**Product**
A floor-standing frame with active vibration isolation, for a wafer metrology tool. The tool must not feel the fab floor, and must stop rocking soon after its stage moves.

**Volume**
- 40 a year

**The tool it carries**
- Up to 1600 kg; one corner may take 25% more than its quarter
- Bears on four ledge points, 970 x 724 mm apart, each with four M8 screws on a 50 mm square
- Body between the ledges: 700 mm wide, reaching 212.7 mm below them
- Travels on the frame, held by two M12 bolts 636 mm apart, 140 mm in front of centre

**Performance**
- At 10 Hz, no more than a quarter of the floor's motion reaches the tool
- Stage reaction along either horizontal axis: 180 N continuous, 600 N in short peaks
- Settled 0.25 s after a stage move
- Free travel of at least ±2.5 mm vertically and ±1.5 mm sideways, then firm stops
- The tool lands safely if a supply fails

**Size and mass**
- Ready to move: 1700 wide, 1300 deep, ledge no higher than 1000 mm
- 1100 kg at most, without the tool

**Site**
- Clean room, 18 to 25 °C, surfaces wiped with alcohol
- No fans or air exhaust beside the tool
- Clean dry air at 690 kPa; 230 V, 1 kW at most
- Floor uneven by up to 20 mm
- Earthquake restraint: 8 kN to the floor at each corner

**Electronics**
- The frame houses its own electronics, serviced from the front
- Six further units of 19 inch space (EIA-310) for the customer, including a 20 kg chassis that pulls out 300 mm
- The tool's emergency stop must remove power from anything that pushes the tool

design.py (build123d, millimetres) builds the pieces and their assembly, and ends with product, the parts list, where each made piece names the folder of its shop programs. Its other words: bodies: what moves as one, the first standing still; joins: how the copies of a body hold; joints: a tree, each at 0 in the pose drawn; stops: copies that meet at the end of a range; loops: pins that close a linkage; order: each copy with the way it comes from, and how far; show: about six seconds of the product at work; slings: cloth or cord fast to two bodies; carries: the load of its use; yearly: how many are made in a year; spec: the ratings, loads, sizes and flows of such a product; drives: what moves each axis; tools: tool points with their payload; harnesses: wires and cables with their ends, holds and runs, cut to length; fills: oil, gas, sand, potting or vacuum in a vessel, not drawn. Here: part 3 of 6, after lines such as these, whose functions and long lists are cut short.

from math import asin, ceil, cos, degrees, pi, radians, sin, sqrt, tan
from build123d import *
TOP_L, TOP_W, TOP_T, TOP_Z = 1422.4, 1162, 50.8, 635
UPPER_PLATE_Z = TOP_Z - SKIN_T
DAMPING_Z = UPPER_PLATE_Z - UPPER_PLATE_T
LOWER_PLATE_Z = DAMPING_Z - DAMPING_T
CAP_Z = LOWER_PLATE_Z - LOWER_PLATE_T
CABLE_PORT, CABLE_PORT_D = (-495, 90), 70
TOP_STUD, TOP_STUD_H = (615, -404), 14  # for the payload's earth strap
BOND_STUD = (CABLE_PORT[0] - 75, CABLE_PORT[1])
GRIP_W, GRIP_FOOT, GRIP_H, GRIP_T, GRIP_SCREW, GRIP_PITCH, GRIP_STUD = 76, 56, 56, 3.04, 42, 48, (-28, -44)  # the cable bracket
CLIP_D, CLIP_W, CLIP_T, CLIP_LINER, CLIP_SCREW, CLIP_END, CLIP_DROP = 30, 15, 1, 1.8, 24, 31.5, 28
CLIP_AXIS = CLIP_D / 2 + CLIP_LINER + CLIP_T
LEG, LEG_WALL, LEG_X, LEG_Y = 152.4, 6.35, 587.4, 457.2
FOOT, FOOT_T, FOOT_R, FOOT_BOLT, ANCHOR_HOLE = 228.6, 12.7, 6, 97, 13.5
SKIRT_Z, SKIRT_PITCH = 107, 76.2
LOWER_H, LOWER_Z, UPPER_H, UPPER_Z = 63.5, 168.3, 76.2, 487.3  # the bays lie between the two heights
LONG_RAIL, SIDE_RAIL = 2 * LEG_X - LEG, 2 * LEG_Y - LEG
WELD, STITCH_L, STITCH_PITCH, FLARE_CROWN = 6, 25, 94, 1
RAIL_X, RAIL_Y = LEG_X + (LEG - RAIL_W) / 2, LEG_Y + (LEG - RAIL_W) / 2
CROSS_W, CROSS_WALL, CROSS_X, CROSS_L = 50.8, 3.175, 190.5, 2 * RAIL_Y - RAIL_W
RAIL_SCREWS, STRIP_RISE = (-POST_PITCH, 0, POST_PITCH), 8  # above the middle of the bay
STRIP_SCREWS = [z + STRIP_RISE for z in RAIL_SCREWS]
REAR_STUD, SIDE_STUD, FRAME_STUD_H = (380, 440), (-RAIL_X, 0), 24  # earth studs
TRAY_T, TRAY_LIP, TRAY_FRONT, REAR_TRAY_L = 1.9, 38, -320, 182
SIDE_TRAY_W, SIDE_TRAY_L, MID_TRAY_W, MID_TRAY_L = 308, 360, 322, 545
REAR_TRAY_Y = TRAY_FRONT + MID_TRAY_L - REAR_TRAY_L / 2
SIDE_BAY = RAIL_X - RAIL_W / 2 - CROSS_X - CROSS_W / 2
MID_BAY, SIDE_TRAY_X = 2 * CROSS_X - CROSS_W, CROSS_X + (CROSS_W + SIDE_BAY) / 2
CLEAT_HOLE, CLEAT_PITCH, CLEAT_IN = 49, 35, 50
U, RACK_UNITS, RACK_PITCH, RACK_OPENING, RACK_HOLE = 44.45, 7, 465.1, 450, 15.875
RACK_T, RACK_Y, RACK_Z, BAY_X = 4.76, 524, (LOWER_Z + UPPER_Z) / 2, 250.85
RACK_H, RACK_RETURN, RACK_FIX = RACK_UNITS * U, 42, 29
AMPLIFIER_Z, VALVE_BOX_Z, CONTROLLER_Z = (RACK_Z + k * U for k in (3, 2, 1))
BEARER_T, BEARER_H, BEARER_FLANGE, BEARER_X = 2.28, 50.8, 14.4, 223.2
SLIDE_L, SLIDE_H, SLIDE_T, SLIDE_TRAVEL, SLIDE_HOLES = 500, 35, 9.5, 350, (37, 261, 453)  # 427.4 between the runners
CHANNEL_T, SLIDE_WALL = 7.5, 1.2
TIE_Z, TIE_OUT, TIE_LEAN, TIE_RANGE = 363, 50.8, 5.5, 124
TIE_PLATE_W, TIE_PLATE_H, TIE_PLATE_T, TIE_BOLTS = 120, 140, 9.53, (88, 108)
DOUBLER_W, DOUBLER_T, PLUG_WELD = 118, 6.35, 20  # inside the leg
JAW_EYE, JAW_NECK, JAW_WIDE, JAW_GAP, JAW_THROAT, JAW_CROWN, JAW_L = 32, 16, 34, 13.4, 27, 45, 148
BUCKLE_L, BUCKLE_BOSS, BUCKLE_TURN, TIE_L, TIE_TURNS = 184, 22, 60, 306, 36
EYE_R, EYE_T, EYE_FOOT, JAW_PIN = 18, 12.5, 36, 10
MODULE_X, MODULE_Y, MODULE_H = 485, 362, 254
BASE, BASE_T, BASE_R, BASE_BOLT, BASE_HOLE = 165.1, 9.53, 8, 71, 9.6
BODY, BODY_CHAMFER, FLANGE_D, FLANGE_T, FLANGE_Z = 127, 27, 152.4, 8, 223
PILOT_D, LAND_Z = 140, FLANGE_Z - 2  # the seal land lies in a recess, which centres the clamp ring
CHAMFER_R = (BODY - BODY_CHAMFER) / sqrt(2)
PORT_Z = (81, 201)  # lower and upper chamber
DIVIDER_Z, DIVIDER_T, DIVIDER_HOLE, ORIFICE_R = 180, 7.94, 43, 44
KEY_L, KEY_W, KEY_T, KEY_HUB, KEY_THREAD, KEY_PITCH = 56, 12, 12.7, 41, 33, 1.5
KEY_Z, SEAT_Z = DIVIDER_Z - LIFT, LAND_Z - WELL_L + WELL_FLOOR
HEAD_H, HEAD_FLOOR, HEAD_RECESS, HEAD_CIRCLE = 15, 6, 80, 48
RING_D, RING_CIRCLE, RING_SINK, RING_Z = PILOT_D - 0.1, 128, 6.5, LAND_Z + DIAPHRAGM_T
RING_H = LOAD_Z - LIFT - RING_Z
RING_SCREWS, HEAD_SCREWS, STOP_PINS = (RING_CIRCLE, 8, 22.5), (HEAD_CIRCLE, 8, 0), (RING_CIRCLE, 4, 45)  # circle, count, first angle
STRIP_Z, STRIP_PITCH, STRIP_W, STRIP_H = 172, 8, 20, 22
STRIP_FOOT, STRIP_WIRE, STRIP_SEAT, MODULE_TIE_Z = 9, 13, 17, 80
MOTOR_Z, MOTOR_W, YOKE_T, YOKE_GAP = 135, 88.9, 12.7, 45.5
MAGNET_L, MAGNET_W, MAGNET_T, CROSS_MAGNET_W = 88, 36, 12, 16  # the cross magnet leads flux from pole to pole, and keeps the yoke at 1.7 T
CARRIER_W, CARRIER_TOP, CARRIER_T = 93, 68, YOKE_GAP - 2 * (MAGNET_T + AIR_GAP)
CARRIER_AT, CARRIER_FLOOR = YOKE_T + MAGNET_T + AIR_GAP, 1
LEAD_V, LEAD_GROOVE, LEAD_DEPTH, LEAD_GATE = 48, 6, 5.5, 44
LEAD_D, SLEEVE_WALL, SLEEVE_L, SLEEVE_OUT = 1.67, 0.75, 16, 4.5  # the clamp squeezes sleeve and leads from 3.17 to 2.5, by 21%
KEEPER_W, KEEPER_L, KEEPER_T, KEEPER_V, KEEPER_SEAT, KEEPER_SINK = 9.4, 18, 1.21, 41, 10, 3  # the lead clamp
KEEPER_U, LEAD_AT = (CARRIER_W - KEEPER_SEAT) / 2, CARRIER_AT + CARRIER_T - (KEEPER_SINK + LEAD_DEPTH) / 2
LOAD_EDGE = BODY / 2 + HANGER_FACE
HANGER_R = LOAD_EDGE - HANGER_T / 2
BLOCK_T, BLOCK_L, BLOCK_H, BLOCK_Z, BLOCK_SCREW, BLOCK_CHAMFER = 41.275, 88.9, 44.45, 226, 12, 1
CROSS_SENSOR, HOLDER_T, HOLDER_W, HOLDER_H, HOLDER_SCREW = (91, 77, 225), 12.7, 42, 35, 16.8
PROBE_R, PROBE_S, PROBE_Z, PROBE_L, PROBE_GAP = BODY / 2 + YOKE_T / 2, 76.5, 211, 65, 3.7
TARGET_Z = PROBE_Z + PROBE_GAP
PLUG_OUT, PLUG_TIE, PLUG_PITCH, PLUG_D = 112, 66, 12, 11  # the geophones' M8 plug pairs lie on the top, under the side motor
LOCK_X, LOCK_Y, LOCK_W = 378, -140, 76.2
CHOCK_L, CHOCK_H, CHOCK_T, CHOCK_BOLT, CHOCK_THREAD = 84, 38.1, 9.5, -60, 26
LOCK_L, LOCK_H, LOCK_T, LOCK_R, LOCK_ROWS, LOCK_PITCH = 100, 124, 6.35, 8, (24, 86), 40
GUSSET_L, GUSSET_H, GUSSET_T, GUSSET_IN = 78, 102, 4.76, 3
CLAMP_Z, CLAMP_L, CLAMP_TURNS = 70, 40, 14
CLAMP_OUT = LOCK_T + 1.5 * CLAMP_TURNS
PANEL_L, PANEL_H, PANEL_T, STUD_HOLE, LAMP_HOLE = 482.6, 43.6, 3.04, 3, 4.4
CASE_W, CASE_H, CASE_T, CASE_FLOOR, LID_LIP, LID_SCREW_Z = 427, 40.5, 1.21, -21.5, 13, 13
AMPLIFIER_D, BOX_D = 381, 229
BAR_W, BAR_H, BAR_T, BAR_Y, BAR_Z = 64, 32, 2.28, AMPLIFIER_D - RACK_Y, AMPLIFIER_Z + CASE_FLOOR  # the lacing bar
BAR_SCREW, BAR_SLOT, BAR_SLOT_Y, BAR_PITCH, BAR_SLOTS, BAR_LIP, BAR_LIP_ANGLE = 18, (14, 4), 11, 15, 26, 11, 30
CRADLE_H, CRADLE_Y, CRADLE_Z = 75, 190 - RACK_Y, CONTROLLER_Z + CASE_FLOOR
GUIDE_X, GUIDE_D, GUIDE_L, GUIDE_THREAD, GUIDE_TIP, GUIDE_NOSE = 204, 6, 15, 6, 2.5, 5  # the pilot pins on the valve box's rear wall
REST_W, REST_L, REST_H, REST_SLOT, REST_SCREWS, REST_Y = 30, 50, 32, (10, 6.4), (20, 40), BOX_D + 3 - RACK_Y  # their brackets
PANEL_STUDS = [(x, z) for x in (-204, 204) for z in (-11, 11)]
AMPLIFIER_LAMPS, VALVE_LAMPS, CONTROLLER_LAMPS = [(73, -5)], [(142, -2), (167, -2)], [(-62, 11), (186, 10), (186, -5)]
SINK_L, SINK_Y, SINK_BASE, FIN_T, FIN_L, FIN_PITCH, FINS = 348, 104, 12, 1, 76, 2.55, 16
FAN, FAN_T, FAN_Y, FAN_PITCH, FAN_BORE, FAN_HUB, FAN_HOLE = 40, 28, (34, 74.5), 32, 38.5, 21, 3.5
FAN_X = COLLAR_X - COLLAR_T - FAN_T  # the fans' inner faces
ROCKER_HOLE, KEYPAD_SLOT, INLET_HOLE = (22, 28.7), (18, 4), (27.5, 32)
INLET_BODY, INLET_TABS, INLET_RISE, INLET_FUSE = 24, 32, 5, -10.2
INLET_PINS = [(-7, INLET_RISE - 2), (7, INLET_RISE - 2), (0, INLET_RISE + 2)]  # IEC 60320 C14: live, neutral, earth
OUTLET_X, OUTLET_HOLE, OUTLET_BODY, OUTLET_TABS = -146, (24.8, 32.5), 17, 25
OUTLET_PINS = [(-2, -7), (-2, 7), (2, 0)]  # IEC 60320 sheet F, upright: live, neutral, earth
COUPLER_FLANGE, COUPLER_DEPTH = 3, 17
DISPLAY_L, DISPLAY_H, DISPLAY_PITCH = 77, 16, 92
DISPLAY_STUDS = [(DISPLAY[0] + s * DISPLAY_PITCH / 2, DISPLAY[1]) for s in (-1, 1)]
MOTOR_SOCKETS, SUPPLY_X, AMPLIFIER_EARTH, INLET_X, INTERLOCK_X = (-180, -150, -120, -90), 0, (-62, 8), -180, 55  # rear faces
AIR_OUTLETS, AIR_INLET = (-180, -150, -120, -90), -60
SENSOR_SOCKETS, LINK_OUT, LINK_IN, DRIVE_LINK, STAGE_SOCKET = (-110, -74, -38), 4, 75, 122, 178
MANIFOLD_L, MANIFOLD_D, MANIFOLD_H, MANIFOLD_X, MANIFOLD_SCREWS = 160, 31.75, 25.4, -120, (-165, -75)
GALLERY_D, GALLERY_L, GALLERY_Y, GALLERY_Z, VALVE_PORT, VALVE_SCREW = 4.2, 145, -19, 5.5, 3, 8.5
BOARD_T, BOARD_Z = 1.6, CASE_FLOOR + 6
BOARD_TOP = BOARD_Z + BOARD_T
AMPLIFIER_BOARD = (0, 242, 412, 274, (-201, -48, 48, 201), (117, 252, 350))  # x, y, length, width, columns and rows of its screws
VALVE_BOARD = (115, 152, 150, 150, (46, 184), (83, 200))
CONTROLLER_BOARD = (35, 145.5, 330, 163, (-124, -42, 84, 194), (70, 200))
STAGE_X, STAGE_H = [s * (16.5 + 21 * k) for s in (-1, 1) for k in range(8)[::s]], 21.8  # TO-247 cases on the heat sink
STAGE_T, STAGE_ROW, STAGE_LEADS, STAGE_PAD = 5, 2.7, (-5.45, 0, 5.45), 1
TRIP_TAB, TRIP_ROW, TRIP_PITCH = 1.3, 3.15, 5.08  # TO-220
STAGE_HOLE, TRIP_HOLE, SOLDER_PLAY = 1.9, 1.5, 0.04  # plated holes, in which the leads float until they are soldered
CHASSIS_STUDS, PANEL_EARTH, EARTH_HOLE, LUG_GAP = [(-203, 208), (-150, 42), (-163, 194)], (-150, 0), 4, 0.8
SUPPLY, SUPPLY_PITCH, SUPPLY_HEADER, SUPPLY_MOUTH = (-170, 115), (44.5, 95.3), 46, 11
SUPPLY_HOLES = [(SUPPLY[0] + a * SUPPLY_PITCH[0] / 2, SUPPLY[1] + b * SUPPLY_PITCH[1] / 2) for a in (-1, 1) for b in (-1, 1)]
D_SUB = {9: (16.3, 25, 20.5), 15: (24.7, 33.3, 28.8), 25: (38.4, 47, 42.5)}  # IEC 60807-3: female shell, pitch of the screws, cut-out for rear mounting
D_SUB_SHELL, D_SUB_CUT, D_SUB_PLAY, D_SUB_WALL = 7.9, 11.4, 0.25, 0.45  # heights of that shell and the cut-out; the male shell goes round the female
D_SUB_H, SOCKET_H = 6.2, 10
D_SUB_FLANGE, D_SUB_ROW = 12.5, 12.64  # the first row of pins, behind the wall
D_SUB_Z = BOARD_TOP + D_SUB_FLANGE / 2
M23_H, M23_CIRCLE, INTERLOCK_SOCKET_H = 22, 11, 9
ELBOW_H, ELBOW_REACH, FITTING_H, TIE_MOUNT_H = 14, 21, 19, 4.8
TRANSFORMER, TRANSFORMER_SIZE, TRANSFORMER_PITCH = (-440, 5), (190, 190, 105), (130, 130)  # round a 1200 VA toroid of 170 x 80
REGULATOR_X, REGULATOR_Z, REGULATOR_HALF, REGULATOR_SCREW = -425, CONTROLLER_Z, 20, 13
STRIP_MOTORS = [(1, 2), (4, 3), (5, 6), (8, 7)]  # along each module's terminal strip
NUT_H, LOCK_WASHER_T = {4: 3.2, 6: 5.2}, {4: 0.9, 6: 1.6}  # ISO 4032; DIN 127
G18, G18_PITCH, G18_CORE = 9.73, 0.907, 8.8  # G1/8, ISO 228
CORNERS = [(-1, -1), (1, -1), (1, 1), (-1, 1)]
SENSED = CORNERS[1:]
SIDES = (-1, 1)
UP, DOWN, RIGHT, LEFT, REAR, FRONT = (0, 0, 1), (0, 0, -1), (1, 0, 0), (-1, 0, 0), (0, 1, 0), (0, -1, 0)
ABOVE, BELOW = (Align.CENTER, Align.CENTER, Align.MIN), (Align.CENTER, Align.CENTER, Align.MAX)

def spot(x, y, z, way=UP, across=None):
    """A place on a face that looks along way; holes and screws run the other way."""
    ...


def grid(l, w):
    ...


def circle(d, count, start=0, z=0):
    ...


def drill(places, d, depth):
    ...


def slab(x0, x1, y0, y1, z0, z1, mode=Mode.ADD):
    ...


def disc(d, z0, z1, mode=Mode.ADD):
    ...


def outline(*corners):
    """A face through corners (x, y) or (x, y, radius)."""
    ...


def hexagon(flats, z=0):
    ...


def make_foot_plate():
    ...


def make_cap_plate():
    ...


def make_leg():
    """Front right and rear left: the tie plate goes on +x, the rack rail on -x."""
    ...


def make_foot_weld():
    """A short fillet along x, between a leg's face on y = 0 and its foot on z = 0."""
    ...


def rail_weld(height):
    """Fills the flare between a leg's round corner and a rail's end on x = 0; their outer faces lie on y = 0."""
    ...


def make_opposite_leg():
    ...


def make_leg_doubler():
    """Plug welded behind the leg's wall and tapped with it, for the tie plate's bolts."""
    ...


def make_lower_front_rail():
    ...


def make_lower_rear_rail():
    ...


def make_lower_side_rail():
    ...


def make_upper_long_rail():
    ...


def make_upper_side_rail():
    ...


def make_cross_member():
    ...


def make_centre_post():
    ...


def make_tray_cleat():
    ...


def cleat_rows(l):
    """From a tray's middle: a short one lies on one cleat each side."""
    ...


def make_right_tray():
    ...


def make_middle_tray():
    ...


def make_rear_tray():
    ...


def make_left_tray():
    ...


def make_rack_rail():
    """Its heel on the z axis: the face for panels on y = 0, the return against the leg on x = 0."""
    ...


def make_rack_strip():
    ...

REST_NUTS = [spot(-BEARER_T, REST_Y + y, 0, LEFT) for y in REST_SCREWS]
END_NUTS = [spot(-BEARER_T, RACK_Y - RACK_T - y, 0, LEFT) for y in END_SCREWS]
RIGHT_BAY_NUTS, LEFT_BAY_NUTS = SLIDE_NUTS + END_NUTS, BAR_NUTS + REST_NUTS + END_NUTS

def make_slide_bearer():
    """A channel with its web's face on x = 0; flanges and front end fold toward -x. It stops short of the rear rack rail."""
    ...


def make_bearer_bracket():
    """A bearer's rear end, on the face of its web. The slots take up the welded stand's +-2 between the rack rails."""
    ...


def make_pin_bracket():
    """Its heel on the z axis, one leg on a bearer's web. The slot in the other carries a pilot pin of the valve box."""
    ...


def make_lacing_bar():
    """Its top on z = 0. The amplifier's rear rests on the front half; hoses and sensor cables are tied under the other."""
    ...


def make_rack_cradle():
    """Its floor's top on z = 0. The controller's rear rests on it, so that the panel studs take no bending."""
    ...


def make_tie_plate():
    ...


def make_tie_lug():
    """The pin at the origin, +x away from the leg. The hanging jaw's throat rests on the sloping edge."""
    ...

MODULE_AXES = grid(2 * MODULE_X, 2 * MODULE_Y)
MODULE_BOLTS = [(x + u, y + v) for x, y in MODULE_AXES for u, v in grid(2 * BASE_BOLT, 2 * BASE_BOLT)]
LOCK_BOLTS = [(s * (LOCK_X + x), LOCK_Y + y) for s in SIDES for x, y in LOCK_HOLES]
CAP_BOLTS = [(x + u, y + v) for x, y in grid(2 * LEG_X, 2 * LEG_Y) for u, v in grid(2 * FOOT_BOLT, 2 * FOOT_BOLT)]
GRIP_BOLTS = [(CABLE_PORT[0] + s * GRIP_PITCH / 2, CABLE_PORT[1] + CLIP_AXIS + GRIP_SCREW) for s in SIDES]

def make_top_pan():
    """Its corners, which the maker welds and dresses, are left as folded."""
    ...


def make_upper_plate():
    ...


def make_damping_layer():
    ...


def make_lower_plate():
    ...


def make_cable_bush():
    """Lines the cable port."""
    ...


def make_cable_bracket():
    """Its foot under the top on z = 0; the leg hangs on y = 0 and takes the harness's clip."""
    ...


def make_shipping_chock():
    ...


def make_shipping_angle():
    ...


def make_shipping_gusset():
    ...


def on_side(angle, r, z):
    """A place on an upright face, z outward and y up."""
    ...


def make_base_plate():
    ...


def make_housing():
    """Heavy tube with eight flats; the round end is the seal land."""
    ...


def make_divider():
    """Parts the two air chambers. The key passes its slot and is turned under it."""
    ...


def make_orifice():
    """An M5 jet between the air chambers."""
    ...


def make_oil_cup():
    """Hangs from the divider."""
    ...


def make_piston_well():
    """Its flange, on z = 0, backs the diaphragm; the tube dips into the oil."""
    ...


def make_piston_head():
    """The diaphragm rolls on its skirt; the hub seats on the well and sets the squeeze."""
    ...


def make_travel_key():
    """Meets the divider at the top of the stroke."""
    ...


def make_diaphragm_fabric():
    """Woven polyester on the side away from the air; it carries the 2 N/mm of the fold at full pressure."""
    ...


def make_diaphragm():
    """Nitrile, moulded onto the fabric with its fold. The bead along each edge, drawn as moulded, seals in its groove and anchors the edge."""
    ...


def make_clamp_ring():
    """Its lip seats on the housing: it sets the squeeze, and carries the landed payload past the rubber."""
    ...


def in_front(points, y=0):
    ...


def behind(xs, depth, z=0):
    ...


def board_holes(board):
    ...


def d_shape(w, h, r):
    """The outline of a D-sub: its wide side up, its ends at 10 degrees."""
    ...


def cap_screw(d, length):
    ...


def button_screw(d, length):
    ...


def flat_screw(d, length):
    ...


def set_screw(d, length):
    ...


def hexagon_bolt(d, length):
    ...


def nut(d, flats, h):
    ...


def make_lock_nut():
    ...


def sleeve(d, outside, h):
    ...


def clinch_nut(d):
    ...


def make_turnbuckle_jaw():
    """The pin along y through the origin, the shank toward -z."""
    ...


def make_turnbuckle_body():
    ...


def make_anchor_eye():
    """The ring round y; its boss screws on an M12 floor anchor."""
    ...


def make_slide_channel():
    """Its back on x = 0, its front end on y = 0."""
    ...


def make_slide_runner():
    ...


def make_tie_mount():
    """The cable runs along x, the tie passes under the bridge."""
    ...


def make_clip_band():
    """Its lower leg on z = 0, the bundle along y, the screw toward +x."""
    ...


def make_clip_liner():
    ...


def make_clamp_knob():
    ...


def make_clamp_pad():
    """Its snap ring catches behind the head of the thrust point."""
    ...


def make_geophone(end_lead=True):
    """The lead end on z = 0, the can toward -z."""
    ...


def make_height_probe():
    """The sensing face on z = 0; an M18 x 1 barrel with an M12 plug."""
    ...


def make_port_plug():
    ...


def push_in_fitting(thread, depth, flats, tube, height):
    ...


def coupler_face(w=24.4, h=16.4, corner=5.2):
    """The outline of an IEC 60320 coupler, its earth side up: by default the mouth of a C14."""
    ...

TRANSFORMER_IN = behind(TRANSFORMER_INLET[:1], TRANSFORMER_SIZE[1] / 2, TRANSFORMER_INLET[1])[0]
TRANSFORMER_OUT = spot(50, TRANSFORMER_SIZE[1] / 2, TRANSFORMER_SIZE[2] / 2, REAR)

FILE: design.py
def make_transformer():
    """Its feet on z = 0; mains inlet and output socket face +y."""
    l, w, h = TRANSFORMER_SIZE
    with BuildPart() as unit:
        slab(-l / 2, l / 2, -w / 2, w / 2, 5, h)
        fillet(unit.edges().filter_by(Axis.Y), 4)
        with Locations(*grid(*TRANSFORMER_PITCH)):
            Cylinder(8, 5, align=ABOVE)
        drill([spot(x, y, 0, DOWN) for x, y in grid(*TRANSFORMER_PITCH)], 5, 12)
        extrude(TRANSFORMER_IN * coupler_face(), -COUPLER_DEPTH, mode=Mode.SUBTRACT)
        with Locations(*[TRANSFORMER_IN * Pos(x, y - INLET_RISE, -COUPLER_DEPTH) for x, y in INLET_PINS]):
            Box(2, 4, COUPLER_DEPTH - 4, align=ABOVE)
        with Locations(TRANSFORMER_OUT):
            Cylinder(11.5, M23_H, align=ABOVE)
    return unit.part


def make_fan_frame():
    """Its struts on z = 0, where the air leaves."""
    with BuildPart() as frame:
        with BuildSketch():
            RectangleRounded(FAN, FAN, 2.5)
            Circle(FAN_BORE / 2, mode=Mode.SUBTRACT)
        extrude(amount=FAN_T)
        for turn in (0, 90):
            Box(FAN - 1, 1.5, 4, rotation=(0, 0, turn), align=ABOVE)
        disc(FAN_HUB, 0, 8)
        disc(FAN_HUB - 4, 8, FAN_T - 4)
        drill([spot(x, y, FAN_T) for x, y in grid(FAN_PITCH, FAN_PITCH)], 3, FAN_T)
    return frame.part


def make_fan_rotor():
    with BuildPart() as rotor:
        disc(FAN_HUB, 8.5, FAN_T - 2)
        with Locations(*circle((FAN_HUB + FAN_BORE) / 2 - 2, 5, z=17)):
            Box(10, 16, 0.8, rotation=(50, 0, 0))
        disc(FAN_BORE - 1, 0, FAN_T, Mode.INTERSECT)
        disc(FAN_HUB - 3.9, 8.5, FAN_T - 3.95, Mode.SUBTRACT)
    return rotor.part


def make_panel_lamp():
    """Its rim on z = 0; the barb of its split sleeve catches behind the panel."""
    r = LAMP_HOLE / 2 - 0.05
    with BuildPart() as lamp:
        disc(5.5, 0, 2)
        fillet(lamp.edges().sort_by(Axis.Z)[-1], 1.5)
        revolve(Plane.XZ * outline((0, 0), (r, 0), (r, -PANEL_T), (r + 0.4, -PANEL_T), (r, -PANEL_T - 2), (r, -10), (0, -10)), Axis.Z)
    return lamp.part


def make_pressure_gauge():
    with BuildPart() as case:
        disc(28, 0, 4)
        disc(24, -14, 0)
        disc(9, -24, -14)
        disc(25, 2, 4, Mode.SUBTRACT)
        disc(4.2, -24, -12, Mode.SUBTRACT)
        with Locations(*[Rot(0, 0, 27 * k - 45) * Pos(10.5, 0, 2) for k in range(11)]):
            Box(2.5, 0.5, 0.6, mode=Mode.SUBTRACT)
        disc(3, 2, 3.2)
        extrude(Plane.XY.offset(2.6) * Rot(0, 0, 225) * outline((-4, -0.8), (10, -0.25), (10, 0.25), (-4, 0.8)), 0.4)
    return case.part


def make_switch_housing():
    """Its rim on z = 0; two barbs catch behind the panel."""
    with BuildPart() as housing:
        Box(25, 31, 2.2, align=ABOVE)
        Box(21.8, 28.3, 17, align=BELOW)
        extrude(Plane.YZ * outline((-14.9, -PANEL_T), (-14, -9), (14, -9), (14.9, -PANEL_T)), 4, both=True)
        slab(-9.5, 9.5, -12.5, 12.5, -5, 2.2, Mode.SUBTRACT)
        with Locations(*[(x, y, -17) for x, y in grid(11, 10)]):
            Box(6.3, 0.8, 9, align=BELOW)
    return housing.part


def make_switch_rocker():
    with BuildPart() as rocker:
        extrude(Plane.YZ * Pos(0, 1.1) * Rot(0, 0, 8) * outline((-11.5, -2), (11.5, -2), (11.5, 4), (0, 2.5), (-11.5, 4)), 9.4, both=True)
    return rocker.part


def make_monitor_jack():
    """BNC, 3/8-32 toward -z."""
    with BuildPart() as jack:
        disc(12.7, 0, 2)
        disc(9.5, -10, 13)
        with Locations((0, 0, 9)):
            Cylinder(1, 11.2, rotation=(0, 90, 0))
        disc(8.3, 5, 13, Mode.SUBTRACT)
        disc(4.6, 5, 11)
        disc(2, -15, -10)
    return jack.part


def make_keypad():
    with BuildPart() as pad:
        with BuildSketch():
            RectangleRounded(40, 34, 3)
        extrude(amount=0.8)
        with Locations((0, 0), (-13, 0), (13, 0), (0, -11), (0, 11)):
            Cylinder(3.8, 2, align=ABOVE)
    return pad.part


def make_display():
    """Its ears against the chassis wall on z = 0; the glass stands in the panel's window."""
    with BuildPart() as display:
        Box(DISPLAY_PITCH + 8, DISPLAY_H + 8, 1.6, align=BELOW)
        slab(-DISPLAY_L / 2, DISPLAY_L / 2, -DISPLAY_H / 2, DISPLAY_H / 2, -6, CASE_T + PANEL_T)
        drill([spot(s * DISPLAY_PITCH / 2, 0, 0) for s in SIDES], 3.4, 1.6)
    return display.part


def d_sub_socket(pins, male=False):
    """Its flange behind the wall on z = 0; the body sits on the board toward -y."""
    shell, pitch, _ = D_SUB[pins]
    female, mouth, outside = (d_shape(shell + 2 * more, D_SUB_SHELL + 2 * more, 2.4 + more) for more in (0, D_SUB_PLAY, D_SUB_PLAY + D_SUB_WALL))
    with BuildPart() as socket:
        Box(pitch + 6, D_SUB_FLANGE, 4, align=BELOW)
        slab(-shell / 2 - 1, shell / 2 + 1, -D_SUB_FLANGE / 2, 5, -D_SUB_ROW - 1.5, 0)
        extrude(outside if male else female, D_SUB_H)
        if male:
            with BuildSketch():
                add(mouth)
                with Locations(*[((k - (pins - 1) / 2) * 2.77 / 2, (-1) ** k * 1.42) for k in range(pins)]):
                    Circle(0.5, mode=Mode.SUBTRACT)
            extrude(amount=D_SUB_H, mode=Mode.SUBTRACT)
        drill([spot(s * pitch / 2, 0, 0) for s in SIDES], 3, 4)
    return socket.part


def make_jack_screw():
    with BuildPart() as screw:
        extrude(hexagon(5), 4.8)
        disc(3, -5, 0)
        disc(2.8, 1, 4.8, Mode.SUBTRACT)
    return screw.part


def make_power_socket():
    """M12 power, K-coded (IEC 61076-2-111): four contacts and earth; M16 x 1.5 toward -z."""
    with BuildPart() as socket:
        extrude(hexagon(19), 3)
        disc(16, -10, SOCKET_H)
        disc(12, 1, SOCKET_H, Mode.SUBTRACT)
        disc(8, 1, SOCKET_H)
        drill(circle(5.3, 5, 90, SOCKET_H), 1.5, SOCKET_H - 2)
    return socket.part


M23_PINS = [tuple(place.position)[:2] for place in circle(M23_CIRCLE, 6, 270)]


def make_supply_inlet():
    """M23 power, with pins; M20 x 1.5 toward -z."""
    with BuildPart() as inlet:
        extrude(hexagon(25), 4)
        disc(20, -10, 0)
        disc(23, 4, M23_H)
        disc(19, 8, M23_H, Mode.SUBTRACT)
        disc(4, 8, M23_H - 1)
        with Locations(*[(x, y, 8) for x, y in M23_PINS]):
            Cylinder(1, 10, align=ABOVE)
    return inlet.part


def make_interlock_socket():
    """M8, with M8 x 0.5 toward -z."""
    with BuildPart() as socket:
        extrude(hexagon(11), 3)
        disc(8, -8, 0)
        disc(10, 3, INTERLOCK_SOCKET_H)
        disc(8, 2, INTERLOCK_SOCKET_H, Mode.SUBTRACT)
    return socket.part


def make_bridging_plug():
    with BuildPart() as plug:
        disc(11, 0, 24)
        fillet(plug.edges().sort_by(Axis.Z)[-1], 2)
        disc(8, -6, 0)
    return plug.part


def make_mains_inlet():
    """Its flange on z = 0; the fuse drawer lies under the cord's socket."""
    with BuildPart() as inlet:
        Box(31, 36, COUPLER_FLANGE, align=ABOVE)
        Box(INLET_HOLE[0] - 0.2, INLET_HOLE[1] - 0.2, INLET_BODY, align=BELOW)
        extrude(Plane.XZ * outline((-14.3, -CASE_T), (-13.5, -7), (13.5, -7), (14.3, -CASE_T)), 4, both=True)
        extrude(Pos(0, INLET_RISE, COUPLER_FLANGE) * coupler_face(), -COUPLER_DEPTH, mode=Mode.SUBTRACT)
        with Locations(*[(x, y, -1) for x, y in INLET_PINS]):
            Box(2, 4, INLET_BODY - 1, align=BELOW)
        with Locations(*[(x, y, -INLET_BODY) for x, y in INLET_PINS]):
            Box(0.8, 4.8, INLET_TABS - INLET_BODY, align=BELOW)
        with BuildSketch(Plane.XY.offset(COUPLER_FLANGE)), Locations((0, INLET_FUSE)):
            Rectangle(24, 8)
            Rectangle(23, 7, mode=Mode.SUBTRACT)
        extrude(amount=-1.5, mode=Mode.SUBTRACT)
    return inlet.part


def make_mains_outlet():
    """Its flange on z = 0; the plug's shroud goes into the groove round the contacts."""
    half, face = OUTLET_HOLE[0] / 2, Pos(0, 0, COUPLER_FLANGE) * Rot(0, 0, -90)
    with BuildPart() as outlet:
        Box(27, 35, COUPLER_FLANGE, align=ABOVE)
        Box(OUTLET_HOLE[0] - 0.2, OUTLET_HOLE[1] - 0.2, OUTLET_BODY, align=BELOW)
        extrude(Plane.XZ * outline((-half - 0.55, -CASE_T), (0.25 - half, -7), (half - 0.25, -7), (half + 0.55, -CASE_T)), 4, both=True)
        extrude(face * coupler_face(30.5, 22.5, 7), -COUPLER_DEPTH, mode=Mode.SUBTRACT)
        extrude(face * coupler_face(23.4, 15.4, 5), -COUPLER_DEPTH)
        with Locations(*[(x, y, COUPLER_FLANGE) for x, y in OUTLET_PINS]):
            Box(5, 2.5, COUPLER_DEPTH, align=BELOW, mode=Mode.SUBTRACT)
        with Locations(*[(x, y, -OUTLET_BODY) for x, y in OUTLET_PINS]):
            Box(4.8, 0.8, OUTLET_TABS - OUTLET_BODY, align=BELOW)
    return outlet.part


def make_power_supply():
    l, w = SUPPLY_PITCH
    with BuildPart() as supply:
        Box(l + 6.3, w + 6.3, BOARD_T, align=ABOVE)
        Box(l, w - 16, 28, align=ABOVE)
        with Locations((0, -SUPPLY_HEADER), (0, SUPPLY_HEADER)):  # JST VH: mains in front, 24 V behind
            Box(11.8, 8.5, SUPPLY_MOUTH, align=ABOVE)
        drill([spot(x, y, BOARD_T) for x, y in grid(l, w)], 3.3, BOARD_T)
    return supply.part


def solder(x, row, hole):
    """The solder round a lead, which fills its plated hole in the board."""
    with Locations(spot(x, -STAGE_H, row, REAR)):
        Cylinder((hole - SOLDER_PLAY) / 2, BOARD_T, align=BELOW)


def make_power_stage():
    """Its back on z = 0 and its screw on the axis; the leads run toward -y."""
    with BuildPart() as transistor:
        slab(-7.9, 7.9, -14.8, 6.1, 0, STAGE_T)
        for x, shoulder in zip(STAGE_LEADS, (2, 3, 2)):
            slab(x - shoulder / 2, x + shoulder / 2, -STAGE_H, -14.8, STAGE_ROW - 0.3, STAGE_ROW + 0.3)
            slab(x - 0.6, x + 0.6, -STAGE_H - 3, -STAGE_H, STAGE_ROW - 0.3, STAGE_ROW + 0.3)
            solder(x, STAGE_ROW, STAGE_HOLE)
        disc(3.6, 0, STAGE_T, Mode.SUBTRACT)
    return transistor.part


def make_stage_pad():
    with BuildPart() as pad:
        slab(-9.5, 9.5, -17, 8, 0, STAGE_PAD)
        disc(3.2, 0, STAGE_PAD, Mode.SUBTRACT)
    return pad.part


def make_thermal_trip():
    """Its back on z = 0 and its screw on the axis."""
    with BuildPart() as trip:
        slab(-5.1, 5.1, -4, 2.8, 0, TRIP_TAB)
        slab(-5.1, 5.1, -16, -4, 0, 4.5)
        for s in SIDES:
            x = s * TRIP_PITCH / 2
            slab(x - 0.8, x + 0.8, -STAGE_H, -16, TRIP_ROW - 0.25, TRIP_ROW + 0.25)
            slab(x - 0.45, x + 0.45, -STAGE_H - 3, -STAGE_H, TRIP_ROW - 0.25, TRIP_ROW + 0.25)
            solder(x, TRIP_ROW, TRIP_HOLE)
        disc(3.6, 0, TRIP_TAB, Mode.SUBTRACT)
    return trip.part


def make_servo_valve():
    """Its sealed face on z = 0: the outlet on the axis, the supply above it; it vents into the box."""
    with BuildPart() as valve:
        Box(24, 24, 11, align=ABOVE)
        disc(17, 11, 45)
        drill([spot(s * VALVE_SCREW, s * VALVE_SCREW, 11) for s in SIDES], 3.4, 11)
        drill([spot(0, y, 0, DOWN) for y in (0, GALLERY_Z)], 3, 6)
        slab(-1.5, 1.5, 0, GALLERY_Z, 4, 7, Mode.SUBTRACT)
    return valve.part


# ---------------------------------------------------------------- places
def within(frames, places):
    return [frame * place for frame in frames for place in places]


def motor_at(sx, sy, at_side):
    angle = (0 if sx > 0 else 180) if at_side else 90 * sy
    return Pos(sx * MODULE_X, sy * MODULE_Y, TOP_Z) * on_side(angle, BODY / 2, MOTOR_Z)


def by_module(sx, sy, out, back, z):
    """A point so far outward of a module's axis, toward the middle of the top's side, and above the top."""
    return sx * (MODULE_X + out), sy * (MODULE_Y - back), TOP_Z + z


def beside(sx, sy, out, back, z):
    return spot(*by_module(sx, sy, out, back, z), UP, (-sy, 0, 0))


FEET = [Pos(x, y) for x, y in grid(2 * LEG_X, 2 * LEG_Y)]
LEGS = [Pos(sx * LEG_X, sy * LEG_Y, FOOT_T) * Rot(0, 0, 90 + 90 * sy) for sx, sy in CORNERS]
FACES = [Rot(0, 0, 0), Rot(0, 0, 180)]  # front and rear
STITCHES = [Rot(0, 0, turn) * Pos(s * STITCH_PITCH / 2, -LEG / 2) for turn in range(0, 360, 90) for s in SIDES]
FLARES = [spot(sx * (LEG_X - s * LEG / 2), sy * (LEG_Y + s * LEG / 2), 0, (0, 0, s * sx * sy), way) for sx, sy in CORNERS for s, way in ((1, (-sx, 0, 0)), (-1, (0, -sy, 0)))]
TRAYS = [(x, TRAY_FRONT + l / 2, l, bay) for x, l, bay in ((-SIDE_TRAY_X, SIDE_TRAY_L, SIDE_BAY), (0, MID_TRAY_L, MID_BAY), (SIDE_TRAY_X, SIDE_TRAY_L, SIDE_BAY))]
TRAYS += [(s * SIDE_TRAY_X, REAR_TRAY_Y, REAR_TRAY_L, SIDE_BAY) for s in SIDES]
CLEATS = [Pos(x + s * bay / 2, y + row, LOWER_Z - TRAY_T) * Rot(0, 0, 90 + 90 * s) for x, y, l, bay in TRAYS for s in SIDES for row in cleat_rows(l)]
CLEAT_SCREWS = [Pos(CLEAT_HOLE, s * CLEAT_PITCH / 2, TRAY_T) for s in SIDES]
BEARERS, LEFT_BEARERS = ([spot(bay + s * BEARER_X, 0, VALVE_BOX_Z, (0, 0, -s), (-s, 0, 0)) for s in SIDES] for bay in (BAY_X, -BAY_X))
BEARER_HOLES = {k: [spot(BEARER_X - RACK_PITCH / 2, s * (RACK_Y - RACK_T - BEARER_T), k * RACK_HOLE, (0, -s, 0)) for s in SIDES] for k in (-1, 0, 1)}
BEARER_SCREWS = within(BEARERS, BEARER_HOLES[-1] + BEARER_HOLES[1]) + within(LEFT_BEARERS, BEARER_HOLES[0])  # they end short of the panels
BAR_SCREWS = [spot(sx * (BEARER_X - BAR_T) - BAY_X, y + sy * BAR_SCREW, VALVE_BOX_Z, (-sx, 0, 0)) for sx in SIDES for y in (BAR_Y, CRADLE_Y) for sy in SIDES]
WEB_SCREWS = within(within(BEARERS + LEFT_BEARERS, END_NUTS) + within(LEFT_BEARERS, REST_NUTS), [spot(0, 0, -2 * BEARER_T, DOWN)])
LACING_BAR, GRIP = Pos(-BAY_X, BAR_Y, BAR_Z), Pos(CABLE_PORT[0], CABLE_PORT[1] + CLIP_AXIS, CAP_Z)
CLIP = GRIP * spot(0, 0, -CLIP_DROP, FRONT)
TIE_PLATES = [spot(sx * (LEG_X + LEG / 2), sy * LEG_Y, TIE_Z, (sx, 0, 0)) for sx, sy in CORNERS]
TIE_PINS = [spot(sx * (LEG_X + LEG / 2 + TIE_OUT), sy * LEG_Y, TIE_Z, UP, (sx, 0, 0)) for sx, sy in CORNERS]
TIES = [Pos(place.position) * Rot(0, -sx * TIE_LEAN, 0) for place, (sx, sy) in zip(TIE_PINS, CORNERS)]
TIE_ENDS = [tie * spot(0, 0, -TIE_L, DOWN, (0, -sx, 0)) for tie, (sx, sy) in zip(TIES, CORNERS)]
LOCKS = [spot(s * LOCK_X, LOCK_Y, TOP_Z + CHOCK_T, UP, (s, 0, 0)) for s in SIDES]
MODULES = [Pos(x, y, TOP_Z) * Rot(0, 0, 90 * k - 90) for k, (x, y) in enumerate(MODULE_AXES)]
# At the front left and rear right the end motor pushes along x, at the other two corners the side motor along y; the other one lifts.
# Each axis is thus pushed from diagonal corners, and the twists cancel.
MOTORS = [motor_at(sx, sy, at_side) for sx, sy in CORNERS for at_side in (True, False)]
LIFTING = [at_side == (sx == sy) for sx, sy in CORNERS for at_side in (True, False)]
MAGNET_BEDS = [motor * Rot(0, 0, 0 if lifts else 90) * Pos(0, 0, YOKE_T + z) for motor, lifts in zip(MOTORS, LIFTING) for z in (0, YOKE_GAP - MAGNET_T)]
SENSOR_MOTORS = [motor_at(sx, sy, True) for sx, sy in SENSED]
LEAD_SIDES = {m: -s for pair in STRIP_MOTORS for m, s in zip(pair, SIDES)}  # the edge toward the terminal strip
KEEPERS = [motor * Pos(LEAD_SIDES[m] * KEEPER_U, KEEPER_V, CARRIER_AT + CARRIER_T - KEEPER_SINK) for m, motor in enumerate(MOTORS, 1)]
SLEEVES = [motor * Pos(LEAD_SIDES[m] * ((CARRIER_W - SLEEVE_L) / 2 + SLEEVE_OUT), LEAD_V, LEAD_AT) for m, motor in enumerate(MOTORS, 1)]
STRIPS = within(MODULES, [on_side(-45, CHAMFER_R, STRIP_Z)])
INLET_SIDES = (225, 45, 225, 45)
AIR_PORTS = [module * on_side(a, CHAMFER_R, PORT_Z[0]) for module, a in zip(MODULES, INLET_SIDES)]
BLOCKS = [beside(sx, sy, LOAD_EDGE + BLOCK_T / 2, 0, BLOCK_Z) for sx, sy in SENSED]
PROBES = [beside(sx, sy, PROBE_R, PROBE_S, 0) for sx, sy in SENSED]
TARGETS = [beside(sx, sy, HANGER_R, CARRIER_W / 2, TARGET_Z) for sx, sy in SENSED]
HOLDER = MODULES[1] * Pos(CROSS_SENSOR[0], -CROSS_SENSOR[1], CROSS_SENSOR[2])
AMPLIFIER, VALVE_BOX, CONTROLLER = UNITS = [Pos(-BAY_X, -RACK_Y, z) for z in (AMPLIFIER_Z, VALVE_BOX_Z, CONTROLLER_Z)]
DEPTHS, BOARDS = (AMPLIFIER_D, BOX_D, BOX_D), (AMPLIFIER_BOARD, VALVE_BOARD, CONTROLLER_BOARD)
STANDOFFS = [unit * Pos(x, y) for unit, board in zip(UNITS, BOARDS) for x, y in board_holes(board)] + [CONTROLLER * Pos(x, y) for x, y in SUPPLY_HOLES]
STUDS = within(UNITS, in_front(PANEL_STUDS)) + within([CONTROLLER], in_front(DISPLAY_STUDS))
FANS = [AMPLIFIER * spot(x, y, 0, LEFT) for x in (-FAN_X, FAN_X + FAN_T) for y in FAN_Y]  # all blow from left to right
*SMALL_SOCKETS, LINK_SOCKET, STAGE_INLET = within([CONTROLLER], behind((*SENSOR_SOCKETS, LINK_OUT, STAGE_SOCKET), BOX_D, D_SUB_Z))
LINK_INLET = VALVE_BOX * behind([LINK_IN], BOX_D, D_SUB_Z)[0]
WIDE_SOCKETS = within([AMPLIFIER], behind([DRIVE_LINK], AMPLIFIER_D, D_SUB_Z)) + within([CONTROLLER], behind([DRIVE_LINK], BOX_D, D_SUB_Z))

D_SUBS = [(LINK_INLET, 15), *((socket, 9) for socket in SMALL_SOCKETS), (LINK_SOCKET, 15), (STAGE_INLET, 9), *((socket, 25) for socket in WIDE_SOCKETS)]
*POWER_SOCKETS, SUPPLY_INLET = within([AMPLIFIER], behind((*MOTOR_SOCKETS, SUPPLY_X), AMPLIFIER_D))
INTERLOCK_SOCKET, MAINS_INLET, MAINS_OUTLET = within([CONTROLLER], behind((INTERLOCK_X, INLET_X, OUTLET_X), BOX_D))
STAGES = within([AMPLIFIER], behind(STAGE_X, SINK_Y, BOARD_TOP + STAGE_H))
TRIP = within([AMPLIFIER], behind([0], SINK_Y, BOARD_TOP + STAGE_H))
EARTH_POINTS = [Pos(x, y, LOWER_Z) for x, y in (REAR_STUD, SIDE_STUD)] + [Pos(*TOP_STUD, TOP_Z), Pos(*BOND_STUD, TOP_Z)]
FRAME_LUG, TOP_LUG = within(EARTH_POINTS[1::2], [Pos(0, 0, NUT_H[6])])
# The faces that the pressed earth studs stand on: three in the controller's floor, its panel, the cable bracket, the amplifier's rear wall.
STUD_FACES = [*(CONTROLLER * Pos(x, y, CASE_FLOOR + CASE_T) for x, y in CHASSIS_STUDS), CONTROLLER * spot(PANEL_EARTH[0], 0, PANEL_EARTH[1], REAR), *within([GRIP], in_front([GRIP_STUD])),
              *within([AMPLIFIER], in_front([AMPLIFIER_EARTH], AMPLIFIER_D - CASE_T))]
INLET_LUG, FLOOR_LUG, OUTLET_LUG, PANEL_LUG, GRIP_LUG, AMPLIFIER_LUG = SMALL_LUGS = [face * Pos(0, 0, z) for face, z in zip(STUD_FACES, (0, 0, 0, NUT_H[4], 0, 0))]
PILOTS = within([VALVE_BOX], behind((-GUIDE_X, GUIDE_X), BOX_D))
MANIFOLD = VALVE_BOX * Pos(MANIFOLD_X, BOX_D - CASE_T)
MANIFOLD_PORTS = within([VALVE_BOX], behind((*AIR_OUTLETS, AIR_INLET), BOX_D - CASE_T))
VALVES = within([VALVE_BOX], in_front([(x, 0) for x in AIR_OUTLETS], BOX_D - CASE_T - MANIFOLD_D))
REGULATOR = Pos(REGULATOR_X, RACK_Y + RACK_T, REGULATOR_Z)
REGULATOR_IN, REGULATOR_OUT = (REGULATOR * spot(s * REGULATOR_HALF, REGULATOR_HALF, 0, (s, 0, 0), DOWN) for s in SIDES)
INSIDE = spot(0, 0, -CASE_T, DOWN)  # the back of a chassis wall
# Cable ties: x, y and heading. The trunk runs on the top from the cable port round the front to the rear right, the spur to the rear left.
REAR_TIES = [(615, 215, 68), (652, 325, 80)]
TRUNK_TIES = [(-562, -92, 247), (-615, -215, 248), (-661, -340, 260), (-646, -468, 302), (-530, -548, 348), *[(120 * k - 405, -556, 0) for k in range(8)],
              (560, -544, 18), (655, -468, 58), (686, -340, 93), (632, -215, 132), (574, -118, 108), (562, -5, 88), (580, 105, 75), *REAR_TIES]
TOP_TIES = TRUNK_TIES + [(-x, y, 180 - turn) for x, y, turn in REAR_TIES]
PLUG_TIES = [(*by_module(sx, sy, PLUG_OUT, PLUG_TIE, 0)[:2], 90 * sy) for sx, sy in SENSED]
# On the transformer: its cord. On the frame: spare mounts for the tool's own cables; the last four hold the air supply and the valve link.
FLAT_TIES = {"Top pan-1": TOP_TIES + PLUG_TIES, "Transformer-1": [(-440, -65, 108), (-474, 70, 98)], "Middle tray-1": [(115, 136, 90), (115, 62, 90), (-112, -44, 90), (-112, 13, 90)],
             "Lower rear rail-1": [(152, 453, 0), (205, 453, 0), (-260, 445, 318)], "Cross member-1": [(-CROSS_X, 330, 285), (-CROSS_X, 195, 258)], "Left tray-1": [(-257, -105, 0)]}
TIE_LEVELS = {"Top pan-1": TOP_Z, "Transformer-1": LOWER_Z + TRANSFORMER_SIZE[2]}
FLAT_MOUNTS = [Pos(x, y, TIE_LEVELS.get(ground, LOWER_Z)) * Rot(0, 0, turn) for ground, ties in FLAT_TIES.items() for x, y, turn in ties]
OUTER_MOUNTS = FLAT_MOUNTS + within(MODULES, [on_side(-45, CHAMFER_R, MODULE_TIE_Z) * Rot(0, 0, 90)])
UNIT_MOUNTS = [[AMPLIFIER * spot(140, CASE_T, -4, REAR)],
               [VALVE_BOX * Pos(x, y, CASE_FLOOR + CASE_T) * Rot(0, 0, turn) for x, y, turn in ((-115, 110, 0), (-50, 110, 0), (0, 155, 65))],
               [CONTROLLER * spot(CASE_T - CASE_W / 2, y, -4.5, RIGHT) for y in (150, 85)]]
TIE_MOUNTS = OUTER_MOUNTS + [mount for mounts in UNIT_MOUNTS for mount in mounts]


def on_panel(unit, points):
    return within([unit], in_front(points, -PANEL_T))


LAMPS = on_panel(AMPLIFIER, AMPLIFIER_LAMPS) + on_panel(VALVE_BOX, VALVE_LAMPS) + on_panel(CONTROLLER, CONTROLLER_LAMPS)


def placed(piece, frames, places=(Pos(),)):
    return [place * piece for place in within(frames, places)]


if __name__ == "__main__":
    plate_screw, tray_screw, small_screw = button_screw(5, 12), button_screw(5, 8), button_screw(3, 6)
    jaw, geophone, probe = make_turnbuckle_jaw(), make_geophone(), make_height_probe()
    assembly = Compound(children=[
        *placed(make_foot_plate(), FEET),  # Foot plate
        *placed(make_leg(), LEGS[1::2]),  # Leg
        *placed(make_opposite_leg(), LEGS[::2]),  # Opposite leg
        *placed(make_leg_doubler(), TIE_PLATES, [Pos(0, 0, -LEG_WALL - DOUBLER_T)]),  # Leg doubler
        *placed(make_cap_plate(), FEET, [Pos(0, 0, CAP_Z - FOOT_T)]),  # Cap plate
        *placed(make_foot_weld(), LEGS, STITCHES),  # Foot weld
        *placed(rail_weld(LOWER_H), [Pos(0, 0, LOWER_Z - LOWER_H / 2)], FLARES),  # Lower rail weld
        *placed(rail_weld(UPPER_H), [Pos(0, 0, UPPER_Z + UPPER_H / 2)], FLARES),  # Upper rail weld
        Location((0, -RAIL_Y, LOWER_Z)) * make_lower_front_rail(),  # Lower front rail-1
        Location((0, RAIL_Y, LOWER_Z)) * make_lower_rear_rail(),  # Lower rear rail-1
        *placed(make_lower_side_rail(), FACES, [spot(-RAIL_X, 0, LOWER_Z, UP, REAR)]),  # Lower side rail
        *placed(make_upper_long_rail(), FACES, [Pos(0, -RAIL_Y, UPPER_Z + UPPER_H)]),  # Upper long rail
        *placed(make_upper_side_rail(), FACES, [spot(-RAIL_X, 0, UPPER_Z + UPPER_H, UP, REAR)]),  # Upper side rail
        *placed(make_cross_member(), FACES, [spot(-CROSS_X, 0, LOWER_Z, UP, REAR)]),  # Cross member
        *placed(make_centre_post(), FACES, [Pos(0, RACK_T - RACK_Y, LOWER_Z)]),  # Centre post
        *placed(make_tray_cleat(), CLEATS),  # Tray cleat
        *placed(set_screw(12, 45), FEET, circle(2 * FOOT_BOLT, 4, z=45)),  # Levelling screw
        *placed(nut(12, 18, 6), FEET, circle(2 * FOOT_BOLT, 4, z=FOOT_T)),  # Levelling nut
        *placed(tray_screw, LEGS, [spot(s * SKIRT_PITCH / 2, -LEG / 2, SKIRT_Z - FOOT_T, FRONT) for s in SIDES]),  # Skirt screw
        *placed(set_screw(6, 30), within(EARTH_POINTS[:2], [Pos(0, 0, FRAME_STUD_H)]) + within(EARTH_POINTS[2:], [Pos(0, 0, TOP_STUD_H)])),  # Earth stud
        *placed(sleeve(6.1, 11.8, LOCK_WASHER_T[6]), [FRAME_LUG, TOP_LUG], [Pos(0, 0, LUG_GAP)]),  # Frame lock washer
        *placed(nut(6, 10, NUT_H[6]), EARTH_POINTS + within([FRAME_LUG, TOP_LUG], [Pos(0, 0, LUG_GAP + LOCK_WASHER_T[6])])),  # Earth nut
        Location((-SIDE_TRAY_X, TRAY_FRONT + SIDE_TRAY_L / 2, LOWER_Z)) * make_left_tray(),  # Left tray-1
        Location((0, TRAY_FRONT + MID_TRAY_L / 2, LOWER_Z)) * make_middle_tray(),  # Middle tray-1
        Location((SIDE_TRAY_X, TRAY_FRONT + SIDE_TRAY_L / 2, LOWER_Z)) * make_right_tray(),  # Right tray-1
        *placed(make_rear_tray(), [Pos(s * SIDE_TRAY_X, REAR_TRAY_Y, LOWER_Z) for s in SIDES]),  # Rear tray
        *placed(tray_screw, CLEATS[:2] + CLEATS[10:], CLEAT_SCREWS),  # Outer tray screw
        *placed(tray_screw, CLEATS[2:10], CLEAT_SCREWS),  # Inner tray screw
        *placed(make_rack_rail(), [spot(sx * LONG_RAIL / 2, sy * RACK_Y, RACK_Z, (0, 0, sx * sy), (-sx, 0, 0)) for sx, sy in CORNERS]),  # Rack rail
        *placed(button_screw(6, 12), FACES, [spot(s * (LONG_RAIL / 2 - RACK_T), RACK_FIX - RACK_Y, RACK_Z + z, (-s, 0, 0)) for s in SIDES for z in RAIL_SCREWS]),  # Rail screw
        *placed(make_rack_strip(), FACES, [spot(0, -RACK_Y, RACK_Z, FRONT)]),  # Rack strip
        *placed(button_screw(8, 16), FACES, [spot(0, -RACK_Y, RACK_Z + z, FRONT) for z in STRIP_SCREWS]),  # Strip screw
        *placed(make_slide_bearer(), BEARERS + LEFT_BEARERS),  # Slide bearer
        *placed(clinch_nut(4), within(BEARERS, RIGHT_BAY_NUTS) + within(LEFT_BEARERS, LEFT_BAY_NUTS)),  # Bearer nut
        *placed(make_bearer_bracket(), BEARERS + LEFT_BEARERS),  # Bearer bracket
        *placed(make_pin_bracket(), LEFT_BEARERS, [Pos(0, REST_Y)]),  # Pin bracket
        *placed(button_screw(4, 8), WEB_SCREWS),  # Web screw
        *placed(button_screw(5, 6), BEARER_SCREWS),  # Bearer screw
        LACING_BAR * make_lacing_bar(),  # Lacing bar-1
        Location((-BAY_X, CRADLE_Y, CRADLE_Z)) * make_rack_cradle(),  # Rack cradle-1
        *placed(button_screw(4, 6), BAR_SCREWS),  # Bar screw
        *placed(make_slide_channel(), BEARERS, [Pos(0, -RACK_Y)]),  # Slide channel
        *placed(make_slide_runner(), BEARERS, [Pos(0, -RACK_Y)]),  # Slide runner
        *placed(button_screw(4, 6), BEARERS, [spot(SLIDE_WALL, y - RACK_Y, 0, RIGHT) for y in SLIDE_HOLES]),  # Slide screw
        *placed(make_tie_plate(), TIE_PLATES),  # Tie plate
        *placed(make_tie_lug(), TIE_PINS, [spot(0, 0, 0, FRONT)]),  # Tie lug
        *placed(sleeve(10.5, 20, 2), TIE_PLATES, [Pos(x, y, TIE_PLATE_T) for x, y in grid(*TIE_BOLTS)]),  # Tie washer
        *placed(hexagon_bolt(10, 25), TIE_PLATES, [Pos(x, y, TIE_PLATE_T + 2) for x, y in grid(*TIE_BOLTS)]),  # Tie bolt
        *placed(jaw, TIES),  # Upper jaw
        *placed(nut(12, 18, 10.8), TIES, [Pos(0, 0, (BUCKLE_L - TIE_L) / 2)]),  # Buckle nut
        *placed(make_turnbuckle_body(), TIES, [Pos(0, 0, -TIE_L / 2) * Rot(0, 0, BUCKLE_TURN)]),  # Turnbuckle body
        *placed(jaw, TIE_ENDS),  # Lower jaw
        *placed(hexagon_bolt(JAW_PIN, 55), TIES + TIE_ENDS, [spot(0, -JAW_WIDE / 2, 0, FRONT)]),  # Jaw bolt
        *placed(make_lock_nut(), TIES + TIE_ENDS, [spot(0, JAW_WIDE / 2, 0, REAR)]),  # Jaw nut
        *placed(make_anchor_eye(), TIES, [spot(0, 0, (EYE_T + JAW_PIN) / 2 - EYE_R - TIE_L, UP, REAR)]),  # Anchor eye
        Location((0, 0, TOP_Z)) * make_top_pan(),  # Top pan-1
        Location((0, 0, UPPER_PLATE_Z)) * make_upper_plate(),  # Upper plate-1
        Location((0, 0, DAMPING_Z)) * make_damping_layer(),  # Damping layer-1
        Location((0, 0, LOWER_PLATE_Z)) * make_lower_plate(),  # Lower plate-1
        Location((*CABLE_PORT, TOP_Z)) * make_cable_bush(),  # Cable bush-1
        GRIP * make_cable_bracket(),  # Cable bracket-1
        *placed(button_screw(8, 16), [spot(x, y, CAP_Z - GRIP_T, DOWN) for x, y in GRIP_BOLTS]),  # Cable bracket screw
        GRIP * spot(CLIP_SCREW, GRIP_T, -CLIP_DROP, REAR) * clinch_nut(6),  # Cable clamp nut-1
        CLIP * make_clip_band(),  # Cable clamp band-1
        CLIP * make_clip_liner(),  # Cable clamp liner-1
        CLIP * Pos(CLIP_SCREW, 0, 2.2 * CLIP_T) * button_screw(6, 10),  # Cable clamp screw-1
        *placed(flat_screw(10, 30), [spot(x, y, CAP_Z - FOOT_T, DOWN) for x, y in CAP_BOLTS]),  # Top screw
        *placed(make_tie_mount(), TIE_MOUNTS),  # Tie mount
        *placed(make_shipping_chock(), LOCKS, [Pos(0, 0, -CHOCK_T)]),  # Shipping chock
        *placed(make_shipping_angle(), LOCKS),  # Shipping angle
        *placed(make_shipping_gusset(), LOCKS, [spot(LOCK_T, s * ((LOCK_W - GUSSET_T) / 2 - GUSSET_IN), LOCK_T, FRONT) for s in SIDES]),  # Shipping gusset
        *placed(cap_screw(8, 30), [Pos(x, y, TOP_Z + CHOCK_T + LOCK_T) for x, y in LOCK_BOLTS]),  # Shipping bolt
        *placed(make_clamp_knob(), LOCKS, [spot(CLAMP_OUT, 0, CLAMP_Z, RIGHT)]),  # Clamp knob
        *placed(nut(10, 16, 5), LOCKS, [spot(-0.1, 0, CLAMP_Z, LEFT)]),  # Clamp nut
        *placed(make_clamp_pad(), LOCKS, [spot(CLAMP_OUT - CLAMP_L, 0, CLAMP_Z, RIGHT)]),  # Clamp pad
        *placed(make_base_plate(), MODULES),  # Base plate
        *placed(sleeve(8.4, 16, 1.6), [Pos(x, y, TOP_Z + BASE_T) for x, y in MODULE_BOLTS]),  # Module washer
        *placed(cap_screw(8, 25), [Pos(x, y, TOP_Z + BASE_T + 1.6) for x, y in MODULE_BOLTS]),  # Module bolt
        *placed(make_housing(), MODULES, [Pos(0, 0, BASE_T)]),  # Housing
        *placed(make_divider(), MODULES, [Pos(0, 0, DIVIDER_Z)]),  # Divider
        *placed(make_oil_cup(), MODULES, [Pos(0, 0, DIVIDER_Z)]),  # Oil cup
        *placed(make_orifice(), MODULES, [Pos(ORIFICE_R, 0, DIVIDER_Z + DIVIDER_T)]),  # Orifice
        *placed(make_port_plug(), [module * on_side(a, CHAMFER_R, z) for module, inlet in zip(MODULES, INLET_SIDES) for a, z in ((inlet, PORT_Z[1]), (inlet + 180, PORT_Z[0]), (inlet + 180, PORT_Z[1]))]),  # Port plug
        *placed(push_in_fitting(G18, 6, 13, 6, FITTING_H), AIR_PORTS + MANIFOLD_PORTS + [REGULATOR_IN]),  # Air fitting
        *placed(make_piston_well(), MODULES, [Pos(0, 0, LAND_Z)]),  # Piston well
        *placed(make_travel_key(), MODULES, [Pos(0, 0, KEY_Z)]),  # Travel key
        *placed(set_screw(4, 10), MODULES, [spot(KEY_THREAD / 2 + 10, 0, KEY_Z - KEY_T / 2, RIGHT)]),  # Key screw
        *placed(make_diaphragm(), MODULES, [Pos(0, 0, LAND_Z)]),  # Diaphragm
        *placed(make_diaphragm_fabric(), MODULES, [Pos(0, 0, LAND_Z)]),  # Diaphragm fabric
        *placed(make_piston_head(), MODULES, [Pos(0, 0, RING_Z)]),  # Piston head
        *placed(cap_screw(4, 14), MODULES, circle(*HEAD_SCREWS, RING_Z + HEAD_FLOOR)),  # Piston screw
        *placed(make_clamp_ring(), MODULES, [Pos(0, 0, RING_Z)]),  # Clamp ring
        *placed(cap_screw(4, 20), MODULES, circle(*RING_SCREWS, RING_Z + RING_H - RING_SINK)),  # Ring screw
